**Background**

Clinics and laboratories use a 5 mL syringe once to draw a liquid from a vial, clear the air, give a measured dose and throw everything away. We need a sterile, single-use syringe with a central Luer slip tip, supplied with a push-on 21G needle, 2 inches (50.8 mm) long.

**Goals**

- Hold 5 mL, marked every 0.2 mL, with marks at least 1.5 mm apart and the liquid in view. Any marked dose is right within 0.1 mL.
- Draw at least 10% past the 5 mL mark, then meet a stop that holds against a filling pull of 8 N.
- The empty plunger starts at 10 N or less and slides at 5 N or less.
- Expel 5 mL of water through the needle in 10 s with no more than 10 N on the thumb.
- Trap no more than 0.075 mL in the syringe without its needle.

**Constraints**

- 20 million a year, at a factory cost of €0.06 or less, needle included, before packing.
- 6 g or less. With the needle on and 5 mL drawn, it fits a tray 220 mm long. It is no more than 30 mm wide.
- Both sides of the needle connection follow ISO 80369-7, slip type. The needle goes on with 35 N or less and stays on under a 25 N pull.
- No leak or lasting damage at 3 bar.
- The needle is 0.8 mm outside (ISO 9626), bears a 44 N pull in its base (ISO 7864) and doesn't stay bent after a 0.4 N sideways push at its point. Its base carries the green of ISO 6009.
- Our transport cap grips the needle's base on a diameter of about 4.8 mm.
- Used at 5 to 40 °C with watery liquids, wiped with 70% ethanol, and sterilised once by ethylene oxide or radiation.

The designer's answer:

**What the loads come to**

The thumb makes the pressure, so 3 bar sets the main load. On a bore of about 12 mm that is 0.3 MPa × 116 mm² = 35 N, which runs through thumb disc, rod and stopper and returns through the finger flange. The needle has its own cases: 44 N of pull, and 0.4 N sideways on a 50.8 mm lever.

**Bore against stroke**

A narrow bore spreads the marks but lengthens the syringe twice, once in the barrel and once in the drawn rod. At 10 mm the stroke is 5000 / 78.5 = 64 mm, and the filled syringe is about 238 mm long, too long for the tray. At 14 mm the stroke is 32.5 mm and the marks are only 1.3 mm apart. I take 12.06 mm at mid-scale. The stroke is 43.8 mm, the marks stand 1.75 mm apart, and the filled length is 199 mm.

**Two hard pieces and a soft one**

A two-piece syringe, with a sealing lip moulded on the plunger, saves a piece. But a moulded bore has some taper, and a hard lip stored at the narrow end takes a set there and then has to seal at the wide end. A separate soft stopper has squeeze to spare, so I accept the third piece.

Barrel and rod are medical polypropylene. Polycarbonate is clearer but dearer, and at 1.2 g/cm³ the same two pieces would take the syringe to about 6.4 g. Polypropylene keeps it at about 5 g.

**A bore that is nearly parallel**

The barrel is injection moulded round one polished core, so no seam crosses the seal. A usual draft of 0.5° would widen a bore of 11.94 mm at zero by 0.76 mm over the stroke, to 12.70 mm, and a 12.6 mm stopper would hang loose in it. I use 0.16°: 11.94 mm at zero and 12.18 mm at 5 mL. Evenly spaced marks then read true within 0.03 mL. The outside has 0.2° of draft, which leaves a wall of 0.83 to 0.88 mm along the tube. Hoop stress at 3 bar is 0.3 × 11.94 / (2 × 0.83) = 2.2 MPa.

The marks are engraved only 0.03 mm deep, with sloping flanks, so the barrel draws straight out of a one-piece cavity. Black print, which isn't in the model yet, has to make them legible.

**Sealing without a stiff plunger**

The stopper is injection-moulded TPE of 45 Shore A. Vulcanised rubber would also seal, but it has to cure in the mould, and that costs time on 20 million pieces. Two bands, 12.6 mm across, touch the bore, and the waist between them stays clear. The rod's head backs the front band, leaving 1.7 mm of TPE to squeeze: 0.33 / 1.7 = 19% at zero and 12% at 5 mL. I estimate 45 N of total wall force near zero. With silicone oil at a friction of 0.08, that gives about 4 N of drag.

**Getting the last drops out**

A flat-fronted stopper under the barrel's conical floor would leave 0.08 mL there, plus 0.043 mL in the nozzle. So the stopper has the floor's 20° cone and lies on it at zero. What stays is mainly the nozzle's passage, 2.0 to 2.5 mm wide.

**A light rod that stays in**

A solid rod 11.3 mm across would weigh about 6 g by itself. Four ribs in a cross, about 1 mm thick, do the job. At the 7 mm waist, 35 N gives 35 / 13 = 2.7 MPa. Even if the rod were 7 mm across all along, it would buckle only at about 70 N (π² × 1300 MPa × 29 mm⁴ / 73² mm²). The mould splits along the rod's axis, which also frees the undercut head.

A bead of 11.65 mm inside the mouth stops the rod. A full ring on the rod would have to stretch the barrel all round, so the rod has two lobes, 11.85 mm across, which press it oval instead. They snap in at assembly and then catch the bead 7.5 mm past the last mark. The bead strips off its core at 5.2% of stretch.

**The slip joint**

The nozzle measures 3.97 mm at its tip and the hub's socket 4.29 mm at its mouth, both with the 6% taper of the standard. With 0.03 mm of grip the hub seats (4.29 − 3.97 + 0.03) / 0.06 = 5.8 mm deep. The cone leans only 1.7° a side, far below the friction angle, so it holds itself. The hub stops well clear of the barrel's shoulder, so the taper alone ends the travel.

**Holding a thin tube in polypropylene**

A press fit alone won't do: 0.02 mm of grip over 2 mm of length gives about 20 N at first (21 MPa × 5 mm² × a friction of 0.2), and polypropylene relaxes. Moulding the hub round the tube means loading a needle into every cavity on every shot. I glue instead. A 0.78 mm bore holds the cannula straight and keeps epoxy out of the liquid, and a wider well above takes the dose. The 44 N pull spreads over 22 mm² of hub, which is 2 MPa, and over 14 mm² of steel, which is 3.1 MPa. The well is plasma treated, and four shallow ring grooves lock the cured plug.

Four fins, 4.8 mm across at their foot, take the cap.

**Hard tube, normal wall**

The cannula is hard-drawn 301 stainless tube, 0.8 mm outside with a 0.15 mm wall. At 650 MPa yield it bears 650 × 0.0426 mm³ / 50.8 mm = 0.55 N at the point. Annealed tube at 215 MPa would bear 0.18 N and fail. The 0.5 mm bore is wide enough: at 0.5 mL/s, water needs about 26 kPa, or 3 N on the thumb.

**Bought parts and assembly**

Needle tube, epoxy and silicone oil are bought.

1. Print the barrel and mist 1 mg of oil into its bore.
2. Snap the stopper onto the rod, then push both past the bead.
3. Plasma treat the hub, press in the cannula, dose and cure the epoxy, and oil the needle.
4. Push the needle onto the nozzle while turning it, then cap, pack and sterilise.

**Check against the brief**

- Capacity and marks: met, 5 mL at 1.75 mm spacing, in a clear barrel.
- Dose: met, within about 0.05 mL with the bore at ±0.05 mm.
- Overdraw: met, 17%.
- Stop at 8 N: to be tested. I estimate 33 N, and 33 × 0.1 / 0.2 = 17 N at the least overlap. A bead of 11.7 mm would hold only 25 × 0.05 / 0.15 = 8 N there, which leaves no margin. A hard tug still pulls the plunger out. At 11.65 mm the bead strips at 5.2% of stretch, to be tried in the mould.
- Plunger force: to be tested. I expect about 7 N to start and 4 N sliding, but a friction of 0.15 instead of 0.08 would give about 7 N sliding and 7 × 0.15 / 0.08 = 13 N to start, and both miss. This is the first thing to measure; if the friction is that high, the stopper's 12.6 mm bands must be made smaller.
- 5 mL in 10 s: to be tested, about 7 N if the drag is as expected.
- Trapped volume: met, about 0.045 mL.
- Mass, length and width: met, about 5 g, 199 mm and 26.8 mm.
- Slip connection: the nominal 3.97 mm, 4.29 mm and 6% taper follow the standard; that moulded parts keep within its tolerances is still to be gauged. Forces are to be tested, but at a friction of 0.3 a needle pushed straight on with 27 N comes off at 27 × (0.3 − 0.03) / (0.3 + 0.03) = 22 N, which misses 25 N. The machine therefore turns the needle as it pushes, so that the same push wedges the cone tighter; how far is to be found by test.
- 3 bar: no lasting damage, met. The wall sees 2.2 MPa, and the flange's root 17.5 N × 6.4 mm / 8.5 mm³ = 13 MPa with the fingers at its very ends, where polypropylene yields at about 30 MPa. Sealing is to be tested.
- Needle: 0.8 mm outside and 50.8 mm free, met. The hub is a deep, translucent green, which ISO 6009 gives to 0.8 mm; a light one would miss, since pale green means 2.1 mm. The dark pigment hides some of the liquid inside, and the shade is to be checked against the standard. Sideways push met, 0.55 N. The 44 N pull is to be tested, since epoxy on polypropylene depends on the plasma treatment.
- Cap: diameter met, 4.8 mm at the fins' foot and 4.7 mm at their end. Grip to be tested.
- Temperature, ethanol and sterilising: to be tested on finished syringes.
- Cost: not costed, so the €0.06 stays open until material, moulding, needle tube and assembly are priced. Polypropylene, a barrel mould without slides, snap assembly and the ribbed rod serve it.

Two trade-offs remain in the barrel. Its small draft needs a well-polished core. The rod's lobes clear the bore by only 0.11 mm on the diameter at zero, so bore, bead and lobes must each hold ±0.05 mm and be gauged on every cavity.

design.py (build123d, millimetres) builds the pieces and their assembly, and ends with product, the parts list, where each made piece names the folder of its shop programs. Its other words: bodies: what moves as one, the first standing still; joins: how the copies of a body hold; joints: a tree, each at 0 in the pose drawn; holds_by: the pair that keeps a setting, or hand, or load; stops: copies that meet at the end of a range; order: each copy with the way it comes from, and how far; show: about six seconds of the product at work; stands: false if it is held, hung or bolted down; comes_out: pulls right out; in_place: wound, tied or threaded where it sits; yearly: how many are made in a year; spec: the ratings, loads, sizes and flows of such a product.

FILE: design.py
"""5 mL luer slip syringe with a 21G needle, upright on its thumb disc."""
from math import pi, radians, tan

from build123d import *


# Luer slip cone and socket, ISO 80369-7
LUER_TAPER = 0.06  # on the diameter
LUER_TIP_D, LUER_MOUTH_D = 3.97, 4.29
LUER_GRIP = 0.03  # interference of the seated hub
LUER_SEAT = (LUER_MOUTH_D - LUER_TIP_D + LUER_GRIP) / LUER_TAPER

# Barrel; z = 0 at its mouth
BORE = 12.06  # half way along the scale
BARREL_D = 13.6  # at the shoulder
BARREL_DRAFT = tan(radians(0.2))  # of the tube, in polished steel
BORE_DRAFT = tan(radians(0.16))  # the least that the polished core allows, so that the stopper seals and the catches run free all along
ZERO_Z = 63.6  # rim of the floor, level with the zero tick
CONE = tan(radians(20))  # slope of the floor and of the stopper's front
SHOULDER_Z, SHOULDER_R, FLOOR_R = ZERO_Z + 0.9, 0.5, 0.5
NOZZLE_Z, NOZZLE_L, NOZZLE_R, NOZZLE_EDGE_R = 76.2, 10.0, 1.0, 0.2
OUTLET_D, THROAT_D = 2.0, 2.5  # the nozzle's passage
BEAD_Z, BEAD_D, BEAD_RAMP, BEAD_BACK, BEAD_ROOT_R = 6.6, 11.65, 1.2, 0.3, 0.6  # keeps the plunger in, and strips off the core at 5.2% of stretch
MOUTH_LEAD_D, MOUTH_LEAD_L = 13.0, 1.0  # lead-in for the stopper
FLANGE_L, FLANGE_W, FLANGE_END, FLANGE_T = 26.8, 17.0, 9.0, 2.0
FLANGE_SIDE_R, FLANGE_CORNER_R, FLANGE_EDGE_R, FLANGE_DRAFT = 10.0, 2.5, 0.4, 2
RIM_W, COLLAR_W = 0.9, 0.5  # smooth margins round the grip ribs
GRIP_X, GRIP_PITCH, GRIP_COUNT, GRIP_W, GRIP_H = 8.8, 0.8, 9, 0.4, 0.15
SPOT_X, SPOT_D, NOTCH_R = 10.4, 3.8, 0.8  # a smooth spot among each wing's ribs, and a notch in its end
CAPACITY, DIVISIONS, LONG_EVERY = 5000, 25, 5  # cubic mm; ticks of 0.2 mL, a long one each mL
STROKE = CAPACITY / (pi * BORE**2 / 4)
FLOOR_D = BORE - STROKE * BORE_DRAFT  # the bore at zero; evenly spaced ticks read true within 0.03 mL
BARREL_FOOT_D = BARREL_D + 2 * SHOULDER_Z * BARREL_DRAFT
TICK_W, TICK_FLANK, TICK_ARC = 0.45, 45, 30
TICK_DEPTH = 0.03

# Plunger rod; z = 0 under the thumb disc's ridges
ROD_L = 73.0  # up to the stopper's seat
THUMB_D, THUMB_T = 15.6, 1.4
RIDGE_PITCH, RIDGE_COUNT, RIDGE_W, RIDGE_H, RIDGE_FIELD = 1.7, 8, 0.7, 0.2, 13.6
RIB_SPAN, RIB_WAIST, RIB_T, RIB_TAPER_Z = 11.3, 7.0, 1.0, 19.0
RIB_FOOT_D, RIB_FOOT_H, RIB_FOOT_R, RIB_ROOT_R = 8.8, 1.3, 1.0, 0.3
DISC_D, DISC_T = 11.4, 1.1  # backs the stopper
CATCH_D, CATCH_W = 11.85, 4.0  # two lobes on that disc clear the bore, meet the bead, and pass it by pressing the barrel oval; all three are held to +-0.05
NECK_D, NECK_L, HEAD_D, HEAD_L, HEAD_FLAT, HEAD_RISE = 7.8, 3.0, 9.2, 1.2, 4.6, 0.8  # snap head; it backs the front band
HEAD_R = 0.2  # the head's ledge is rounded, so that it doesn't cut the stopper's lip
NECK_RIB_D = NECK_D - 0.2  # the neck is cored to a cross above its boss
ROD_DRAFT = tan(radians(1))

# Stopper; z = 0 at its rear face
STOPPER_SHORE_A = 45  # hardness of the compound
STOPPER_D = 12.6  # free size of the bands: the front one is squeezed 19% at zero and 12% at 5 mL
STOPPER_L, BAND_W, BAND_R, WAIST_D, TIP_D = 4.6, 1.0, 0.4, 11.0, 1.4
LIP_LEAD = 0.4

# Needle hub; z = 0 at its mouth
HUB_L, HUB_D, HUB_TOP_D = 18.0, 5.9, 5.4
RING_Z, RING_PITCH, RING_COUNT, RING_STEP = 8.7, 0.65, 3, 0.07
NOSE_Z, NOSE_D, NOSE_END_D = 12.6, 2.9, 2.7
LUG_L, LUG_W, LUG_T, LUG_R = 7.78, 6.7, 0.9, 0.3
FIN_SPAN, FIN_T, FIN_Z, FIN_DRAFT = 4.8, 0.65, 17.0, 0.5
SOCKET_L, SOCKET_LEAD, CHAMBER_TOP_D = 9.2, 0.2, 1.2
SEAT_Z, SEAT_T, PORT_D = 12.0, 0.4, 0.6  # the step on which the cannula stands
GUIDE_L, GUIDE_D = 2.0, 0.78  # this bore, 0.02 tight, holds the cannula straight and shuts the adhesive off from the liquid
FUNNEL_L, WELL_D, WELL_MOUTH_D, WELL_LEAD = 0.7, 1.4, 1.55, 0.2  # leads the cannula in and takes the adhesive
KEY_COUNT, KEY_H, KEY_RAMP = 4, 0.035, 0.15  # ring grooves that lock the cured adhesive; they strip at under 5% of stretch
GLUE_H, GLUE_BELLY_H, GLUE_BELLY_R, GLUE_TOP_D = 1.7, 0.45, 0.9, 1.0

# Cannula 21G x 2 inch, ISO 9626; along +X from its rear end, bevel up
CANNULA_D, CANNULA_FREE = 0.8, 50.8
CANNULA_WALL = 0.15
CANNULA_L = HUB_L - SEAT_Z + GLUE_H + CANNULA_FREE
# Lancet point: where each facet's edge crosses the tube's underside, its heading from +X, its slope
FACETS = [(CANNULA_L + 0.3, 90, 11), (CANNULA_L, 25, 45), (CANNULA_L, 155, 45)]

DRAWN = 3.0  # the plunger stands this far behind zero
ROD_TURN, HUB_TURN = -22, -15
BARREL_Z = ROD_L + STOPPER_L + DRAWN - ZERO_Z
HUB_Z = BARREL_Z + NOZZLE_Z - LUER_SEAT
FULL = STROKE - DRAWN
PULL_LIMIT = ROD_L - DISC_T - BARREL_Z - BEAD_Z


def half_section(points, rounded=None):
    """An outline of (radius, z) to revolve about Z; rounded gives corners their radii."""
    with BuildSketch(Plane.XZ) as section:
        Polygon(*points, align=None)
        for corner, radius in (rounded or {}).items():
            fillet(section.vertices().sort_by_distance(corner)[0], radius)
    return section.sketch


def head_outline():
    """The rod's snap head from the stopper's seat; the stopper's hollow has the same shape."""
    top = NECK_L + HEAD_L + HEAD_RISE
    return [(NECK_D / 2, NECK_L), (HEAD_D / 2, NECK_L), (HEAD_D / 2, NECK_L + HEAD_L), (HEAD_FLAT / 2, top), (0, top)]


def on_bore(z):
    return FLOOR_D / 2 + (ZERO_Z - z) * BORE_DRAFT, z


def on_tube(z):
    return BARREL_D / 2 + (SHOULDER_Z - z) * BARREL_DRAFT, z


def barrel_outside():
    """Tube, shoulder and luer male cone."""
    root = (LUER_TIP_D / 2 + LUER_TAPER / 2 * NOZZLE_L, NOZZLE_Z - NOZZLE_L)
    foot, shoulder, tip = on_tube(0), on_tube(SHOULDER_Z), (LUER_TIP_D / 2, NOZZLE_Z)
    return half_section([(0, 0), foot, shoulder, root, tip, (0, NOZZLE_Z)], {shoulder: SHOULDER_R, root: NOZZLE_R, tip: NOZZLE_EDGE_R})


def barrel_inside():
    """Lead-in, bead, bore, floor and outlet."""
    throat = (THROAT_D / 2, ZERO_Z + (FLOOR_D - THROAT_D) / 2 * CONE)
    mouth = [(0, 0), (MOUTH_LEAD_D / 2, 0), on_bore(MOUTH_LEAD_L)]
    bead = [on_bore(BEAD_Z - BEAD_RAMP), (BEAD_D / 2, BEAD_Z), on_bore(BEAD_Z + BEAD_BACK)]
    floor = [on_bore(ZERO_Z), throat]
    return half_section([*mouth, *bead, *floor, (OUTLET_D / 2, NOZZLE_Z), (0, NOZZLE_Z)], {bead[-1]: BEAD_ROOT_R, **dict.fromkeys(floor, FLOOR_R)})


def flange_outline():
    x, y = FLANGE_L / 2, FLANGE_END / 2
    with BuildSketch() as flange:
        Polygon((x, -y), (x, y), (0, FLANGE_W / 2), (-x, y), (-x, -y), (0, -FLANGE_W / 2), align=None)
        fillet(flange.vertices().group_by(Axis.X)[1], FLANGE_SIDE_R)
        fillet([v for v in flange.vertices() if abs(v.X) > BARREL_D / 2], FLANGE_CORNER_R)
    return flange.sketch


def flange_wings():
    """The ribbed field of each wing, between the flange's rim and the tube."""
    with BuildSketch() as wings:
        add(flange_outline())
        offset(amount=-RIM_W)
        Circle(BARREL_FOOT_D / 2 + COLLAR_W, mode=Mode.SUBTRACT)
        with GridLocations(2 * SPOT_X, 0, 2, 1):
            Circle(SPOT_D / 2, mode=Mode.SUBTRACT)
    return wings.sketch


def make_barrel():
    with BuildPart() as barrel:
        # finger flange, tube and nozzle
        extrude(flange_outline(), FLANGE_T)
        draft(barrel.faces().filter_by(Plane.XY, reverse=True), Plane.XY, FLANGE_DRAFT)
        fillet(barrel.faces().filter_by(Plane.XY).edges(), FLANGE_EDGE_R)
        revolve(barrel_outside(), Axis.Z)
        fillet(barrel.faces().filter_by(Plane.XY).sort_by(Axis.Z)[1].inner_wires()[0].edges(), FLANGE_EDGE_R)
        revolve(barrel_inside(), Axis.Z, mode=Mode.SUBTRACT)
        # grip ribs and notches on the wings
        with BuildSketch(Plane.XY.offset(FLANGE_T)):
            with Locations((-GRIP_X, 0), (GRIP_X, 0)), GridLocations(GRIP_PITCH, 0, GRIP_COUNT, 1):
                Rectangle(GRIP_W, FLANGE_W)
            add(flange_wings(), mode=Mode.INTERSECT)
        extrude(amount=GRIP_H)
        with Locations((0, 0, FLANGE_T)), GridLocations(FLANGE_L, 0, 2, 1):
            Sphere(NOTCH_R, mode=Mode.SUBTRACT)
        # graduation, facing -Y
        ticks = [on_tube(ZERO_Z - i * STROKE / DIVISIONS) for i in range(DIVISIONS + 1)]
        for every, arc in ((1, TICK_ARC), (LONG_EVERY, 2 * TICK_ARC)):
            with BuildSketch(Plane.XZ.rotated((0, 0, -90 - TICK_ARC))):
                with Locations(*ticks[::every]):
                    Trapezoid(TICK_W + 2 * TICK_DEPTH, 2 * TICK_DEPTH, TICK_FLANK, rotation=90)
            revolve(axis=Axis.Z, revolution_arc=arc, mode=Mode.SUBTRACT)
    return barrel.part


def disc_section(d, z, t):
    """A disc from z up, t thick at its centre, both faces drafted toward the rim."""
    lean = d / 2 * ROD_DRAFT
    return half_section([(0, z), (d / 2, z + lean), (d / 2, z + t - lean), (0, z + t)])


def make_rod():
    foot_z, neck_z, end_z = RIDGE_H + THUMB_T / 2, ROD_L - DISC_T / 2, ROD_L + NECK_L + HEAD_L / 2
    waist = (RIB_WAIST / 2, foot_z + RIB_FOOT_H)
    lean = THUMB_D / 4 * ROD_DRAFT
    with BuildPart() as ribs:
        # a cross, drafted along Y, trimmed to the ribs' outline
        with BuildSketch() as cross:
            Polygon((RIB_T / 2 + lean, 0), (RIB_T / 2 - lean, THUMB_D / 2), (lean - RIB_T / 2, THUMB_D / 2), (-RIB_T / 2 - lean, 0), align=None)
            mirror(about=Plane.XZ)
            Rectangle(THUMB_D, RIB_T)
            fillet(cross.vertices().sort_by_distance((0, 0, 0))[:4], RIB_ROOT_R)
        extrude(amount=end_z)
        outline = [(0, foot_z), (RIB_FOOT_D / 2, foot_z), waist, (RIB_SPAN / 2, RIB_TAPER_Z), (RIB_SPAN / 2, neck_z),
                   (NECK_RIB_D / 2, neck_z), (NECK_RIB_D / 2, end_z), (0, end_z)]
        revolve(half_section(outline, {waist: RIB_FOOT_R}), Axis.Z, mode=Mode.INTERSECT)
    with BuildPart() as disc:
        # retaining disc with its two catches
        with BuildSketch(Plane.XY.offset(ROD_L - DISC_T)):
            Circle(DISC_D / 2)
            Rectangle(THUMB_D, CATCH_W)
        extrude(amount=DISC_T)
        revolve(disc_section(CATCH_D, ROD_L - DISC_T, DISC_T), Axis.Z, mode=Mode.INTERSECT)
    with BuildPart() as rod:
        # thumb disc, ridged along the mould's pull
        with BuildSketch():
            with GridLocations(RIDGE_PITCH, 0, RIDGE_COUNT, 1):
                Rectangle(RIDGE_W, THUMB_D)
        extrude(amount=THUMB_T)
        revolve(disc_section(RIDGE_FIELD, 0, THUMB_T), Axis.Z, mode=Mode.INTERSECT)
        revolve(disc_section(THUMB_D, RIDGE_H, THUMB_T), Axis.Z)
        add(ribs.part)
        add(disc.part)
        # boss under the stopper's rear band, and snap head
        revolve(disc_section(NECK_D, neck_z, DISC_T / 2 + BAND_W), Axis.Z)
        head = [(0, NECK_L - HEAD_D / 2 * ROD_DRAFT), *head_outline()[1:]]
        revolve(Pos(0, 0, ROD_L) * half_section(head, {head[1]: HEAD_R}), Axis.Z)
    return rod.part


def stopper_inside():
    head = head_outline()
    return half_section([(0, 0), (NECK_D / 2 + LIP_LEAD, 0), (NECK_D / 2, LIP_LEAD), *head], {head[1]: HEAD_R})


def make_stopper():
    r, waist = STOPPER_D / 2, WAIST_D / 2
    flank = (r - waist) / 2
    front_z = STOPPER_L - (r - FLOOR_D / 2) * CONE
    tip_z = STOPPER_L + (FLOOR_D - TIP_D) / 2 * CONE
    rear_band = [(r, 0), (r, BAND_W)]
    groove = [(waist, BAND_W + flank), (waist, front_z - BAND_W - flank)]
    front_band = [(r, front_z - BAND_W), (r, front_z)]
    side = rear_band + groove + front_band
    with BuildPart() as stopper:
        revolve(half_section([(0, 0), *side, (TIP_D / 2, tip_z), (0, tip_z)], dict.fromkeys(side, BAND_R)), Axis.Z)
        revolve(stopper_inside(), Axis.Z, mode=Mode.SUBTRACT)
    return stopper.part


def hub_socket():
    """Luer female socket and the chamber above it, up to the cannula's seat."""
    mouth = LUER_MOUTH_D / 2
    socket = [(mouth - LUER_TAPER / 2 * z, z) for z in (SOCKET_LEAD, SOCKET_L)]
    port = [(CHAMBER_TOP_D / 2, SEAT_Z - SEAT_T), (PORT_D / 2, SEAT_Z - SEAT_T), (PORT_D / 2, SEAT_Z)]
    return half_section([(0, 0), (mouth + SOCKET_LEAD, 0), *socket, *port, (0, SEAT_Z)])


def well_outline():
    """The wall of the adhesive's well, from the cannula's bore up: funnel, ring grooves and lead-in."""
    floor, top = SEAT_Z + GUIDE_L + FUNNEL_L, HUB_L - WELL_LEAD
    wall = [(GUIDE_D / 2, SEAT_Z + GUIDE_L), (WELL_D / 2, floor)]
    for i in range(1, KEY_COUNT + 1):
        r, z = (WELL_D + (WELL_MOUTH_D - WELL_D) * i / KEY_COUNT) / 2, floor + (top - floor) * i / KEY_COUNT
        wall += [(r + KEY_H, z - KEY_RAMP), (r, z)]
    return [*wall, (WELL_MOUTH_D / 2 + WELL_LEAD, HUB_L)]


def make_hub():
    rings = [(HUB_TOP_D / 2 - (i + step) * RING_STEP, RING_Z + i * RING_PITCH) for i in range(RING_COUNT) for step in (0, 1)]
    with BuildPart() as hub:
        # oval flange, whose ends are the lugs
        with BuildSketch():
            Ellipse(LUG_L / 2, LUG_W / 2)
        extrude(amount=LUG_T)
        fillet(hub.edges().filter_by(GeomType.ELLIPSE), LUG_R)
        # body, rings and nose
        revolve(half_section([(0, LUG_T), (HUB_D / 2, LUG_T), *rings, (NOSE_D / 2, NOSE_Z), (NOSE_END_D / 2, HUB_L), (0, HUB_L)]), Axis.Z)
        # four fins
        fin_foot = rings[-1][1]
        for turn in (0, 90):
            with BuildSketch(Plane.XY.offset(fin_foot)):
                Rectangle(FIN_SPAN, FIN_T, rotation=turn)
            extrude(amount=FIN_Z - fin_foot, taper=FIN_DRAFT)
        # socket from below; cannula bore and well from above
        revolve(hub_socket(), Axis.Z, mode=Mode.SUBTRACT)
        revolve(half_section([(0, SEAT_Z), (GUIDE_D / 2, SEAT_Z), *well_outline(), (0, HUB_L)]), Axis.Z, mode=Mode.SUBTRACT)
    return hub.part


def make_cannula():
    with BuildPart() as cannula:
        with BuildSketch(Plane.YZ):
            Circle(CANNULA_D / 2)
            Circle(CANNULA_D / 2 - CANNULA_WALL, mode=Mode.SUBTRACT)
        extrude(amount=CANNULA_L + 1)
        for x, heading, slope in FACETS:
            split(bisect_by=Plane(Pos(x, 0, -CANNULA_D / 2) * Rot(Z=heading) * Rot(X=slope)), keep=Keep.BOTTOM)
    return cannula.part


def make_adhesive():
    """The cured dose: it fills the well and stands on the hub's nose as a cone."""
    belly, top = (NOSE_END_D / 2, HUB_L + GLUE_BELLY_H), HUB_L + GLUE_H
    with BuildPart() as adhesive:
        outline = [(0, SEAT_Z + GUIDE_L), *well_outline(), (NOSE_END_D / 2, HUB_L), belly, (GLUE_TOP_D / 2, top), (0, top)]
        revolve(half_section(outline, {belly: GLUE_BELLY_R}), Axis.Z)
        Hole(CANNULA_D / 2, top)
    return adhesive.part


if __name__ == "__main__":
    needle = Pos(0, 0, HUB_Z) * Rot(Z=HUB_TURN)
    assembly = Compound(children=[
        Pos(0, 0, BARREL_Z) * make_barrel(),  # Barrel-1
        Rot(Z=ROD_TURN) * make_rod(),  # Plunger rod-1
        Pos(0, 0, ROD_L) * make_stopper(),  # Stopper-1
        needle * make_hub(),  # Needle hub-1
        Location(Plane((0, 0, HUB_Z + SEAT_Z), x_dir=(0, 0, 1), z_dir=(0, -1, 0))) * make_cannula(),  # Cannula-1
        needle * make_adhesive(),  # Adhesive-1
    ])

LUBRICANT = "1 mg of medical silicone oil, 1000 cSt"  # a film on the bore
SEAL = ["Stopper-1", "Barrel-1"]
TAPER = ["Needle hub-1", "Barrel-1"]
NEEDLE_OFF, WEDGE, AIR = 12, LUER_GRIP / LUER_TAPER, 2  # travel: off the nozzle, in the taper, for the air bubble
TIP_Z = HUB_Z + SEAT_Z + CANNULA_L
THUMB = {"joint": "plunger.slide", "grip": "Plunger rod-1", "at": [0, 0, THUMB_T / 2], "hold": "Barrel-1"}
HUB = {"joint": "needle.slide", "grip": "Needle hub-1", "at": [0, 0, HUB_Z + SOCKET_L / 2], "hold": "Barrel-1"}

product = {
    "name": "5 mL luer slip syringe with 21G needle",
    "yearly": 20_000_000,
    # sold sterile in a blister, with a cap on the needle; this packing is left out
    "pieces": {
        "Barrel": {"folder": "barrel", "material": "PP medical", "finish": "clear"},
        "Plunger rod": {"folder": "plunger_rod", "material": "PP medical", "finish": "clear"},
        "Stopper": {"folder": "stopper", "material": "TPE", "shore_a": STOPPER_SHORE_A, "finish": "#0b8572 plastic"},
        "Needle hub": {"folder": "needle_hub", "material": "PP medical", "finish": "translucent #08703a plastic"},
        "Cannula": {"folder": "cannula", "material": "stainless spring steel 301", "finish": "stainless steel"},
        "Adhesive": {"bought": "medical epoxy resin, one dose", "material": "epoxy resin", "finish": "#bdb99c plastic", "grams": 0.01},
    },
    "bodies": {"barrel": ["Barrel-1"], "plunger": ["Plunger rod-1", "Stopper-1"], "needle": ["Needle hub-1", "Cannula-1", "Adhesive-1"]},
    # the epoxy bonds to 22 square mm of plasma-treated PP, 2 MPa at the rated 44 N, and locks in the well's ring grooves
    "joins": [["Stopper-1", "Plunger rod-1", "snap"], ["Cannula-1", "Adhesive-1", "glue"], ["Adhesive-1", "Needle hub-1", "glue"]],
    "joints": [
        # the bead ends the range, though a pull of some 33 N snaps the plunger out past it
        {"name": "plunger", "type": "turn-slide", "on": "barrel", "moves": "plunger", "at": [0, 0, ROD_L], "axis": [0, 0, -1], "range": [-DRAWN, PULL_LIMIT], "holds_by": SEAL},
        {"name": "needle", "type": "turn-slide", "on": "barrel", "moves": "needle", "at": [0, 0, HUB_Z], "axis": [0, 0, 1], "range": [0, NEEDLE_OFF], "comes_out": True, "holds_by": TAPER},
    ],
    "stops": [{"joint": "plunger.slide", "at": -DRAWN, "between": SEAL}, {"joint": "plunger.slide", "at": PULL_LIMIT, "between": ["Plunger rod-1", "Barrel-1"]}],
    "order": [
        {"put": ["Barrel-1"]},
        {"group": "plunger", "steps": [{"put": ["Plunger rod-1"]}, {"put": ["Stopper-1"], "from": [0, 0, 1], "travel": 8}]},
        {"put": ["@plunger"], "from": [0, 0, -1], "travel": 70, "first": f"mist {LUBRICANT} into the bore"},  # its catches snap past the bead
        {"group": "needle", "steps": [
            {"put": ["Needle hub-1"], "first": "plasma treat the well and the nose's end"},
            {"put": ["Cannula-1"], "from": [0, 0, 1], "travel": 10},
            {"put": ["Adhesive-1"], "in_place": "poured", "then": "cure by heat, and coat the cannula with silicone oil"}]},
        {"put": ["@needle"], "from": [0, 0, 1], "travel": NEEDLE_OFF, "then": "turn it home under the same push"},
    ],
    "show": [
        {"move": {"needle.slide": NEEDLE_OFF}, "seconds": 0.6}, {"move": {"needle.slide": 0}, "seconds": 0.6}, {"move": {"plunger.slide": -DRAWN}, "seconds": 0.4},
        {"move": {"plunger.slide": FULL}, "seconds": 2.2}, {"move": {"plunger.slide": -DRAWN}, "seconds": 2.2},
    ],
    "stands": False,
    "spec": {
        "size": [FLANGE_L, None, TIP_Z], "grams": 5, "bar": 3,
        "mates": [["Barrel-1", "luer male"], ["Needle hub-1", "luer female"]],
        "wetted": ["Barrel-1", "Stopper-1", "Needle hub-1", "Cannula-1"],
        "meets": ["water", "ethanol"], "range_c": [5, 40],
        "loads": [{"in": "Barrel-1", "bar": 3}, {"joint": "plunger.slide", "newtons": 34}, {"on": "Cannula-1", "newtons": 44, "way": [0, 0, 1], "at": [0, 0, TIP_Z - CANNULA_FREE / 2]}],
        "flows": [{"of": "water", "bar": 3, "in": [0, 0, BARREL_Z + ZERO_Z + 0.5], "out": [0, 0, TIP_Z - 5], "bore": CANNULA_D - 2 * CANNULA_WALL}],
        "acts": [
            {"act": "seal peel", "mate": "blister pack", "from": 0, "to": 100, "by": ["adhesive"],
             "curve": [[0, 0], [3, 6], [10, 3], [100, 3]], "source": "usual"},
            {"act": "luer slip on", **HUB, "from": NEEDLE_OFF, "to": 0, "by": [TAPER],
             "curve": [[NEEDLE_OFF, 0], [WEDGE, 0], [0, 27]], "source": "usual seating force"},
            {"act": "twist the hub home", **HUB, "joint": "needle.turn", "from": 0, "to": -30, "by": [TAPER],
             "curve": [[0, 0], [-2, 55], [-30, 50]], "source": "worked: 25 N of friction at a radius of 2.1"},
            {"act": "pull off the needle cap", "mate": "needle cap", "from": 0, "to": 60, "hold": "Needle hub-1",
             "by": ["friction of the cap on the fins"], "curve": [[0, 0], [0.2, 10], [6, 3], [7, 0], [60, 0]], "source": "usual"},
            {"act": "syringe plunger, free it and push to zero", **THUMB, "from": 0, "to": -DRAWN, "by": [SEAL],
             "curve": [[0, 0], [-0.2, 7], [-0.8, 4], [0.2 - DRAWN, 4], [-DRAWN, 10]], "source": "worked: 45 N on the oiled bore, friction 0.08"},
            {"act": "pierce the vial", "mate": "vial closure", "from": 0, "to": 10, "grip": "Barrel-1", "at": [0, 0, BARREL_Z + ZERO_Z / 2],
             "by": ["cutting and friction in the rubber closure"], "curve": [[0, 0], [3, 4], [4, 2], [10, 2]], "source": "usual"},
            {"act": "syringe plunger, fill", **THUMB, "from": -DRAWN, "to": FULL + AIR, "by": [SEAL, "suction"],
             "curve": [[-DRAWN, 0], [0.2 - DRAWN, 5.5], [0, 7], [FULL + AIR, 5]], "source": "worked: friction falling from 4 to 2 N, water at 0.5 mL/s 3 N"},
            {"act": "syringe plunger, clear the air", **THUMB, "from": FULL + AIR, "to": FULL, "by": [SEAL],
             "curve": [[FULL + AIR, 0], [FULL + AIR - 0.2, 3], [FULL + AIR / 2, 2], [FULL, 2]], "source": "worked"},
            {"act": "syringe plunger, dispense", **THUMB, "from": FULL, "to": -DRAWN, "by": [SEAL, "back pressure"],
             "curve": [[FULL, 0], [FULL - 0.2, 3], [FULL - 3, 8.5], [0.2 - DRAWN, 10.5], [-DRAWN, 15]], "source": "worked: friction rising from 2 to 4 N, water at 1 mL/s 6.5 N"},
            {"act": "luer slip off", **HUB, "from": 0, "to": NEEDLE_OFF, "by": [TAPER],
             "curve": [[0, 26], [WEDGE, 0], [NEEDLE_OFF, 0]], "source": "usual separation force"},
        ],
    },
}
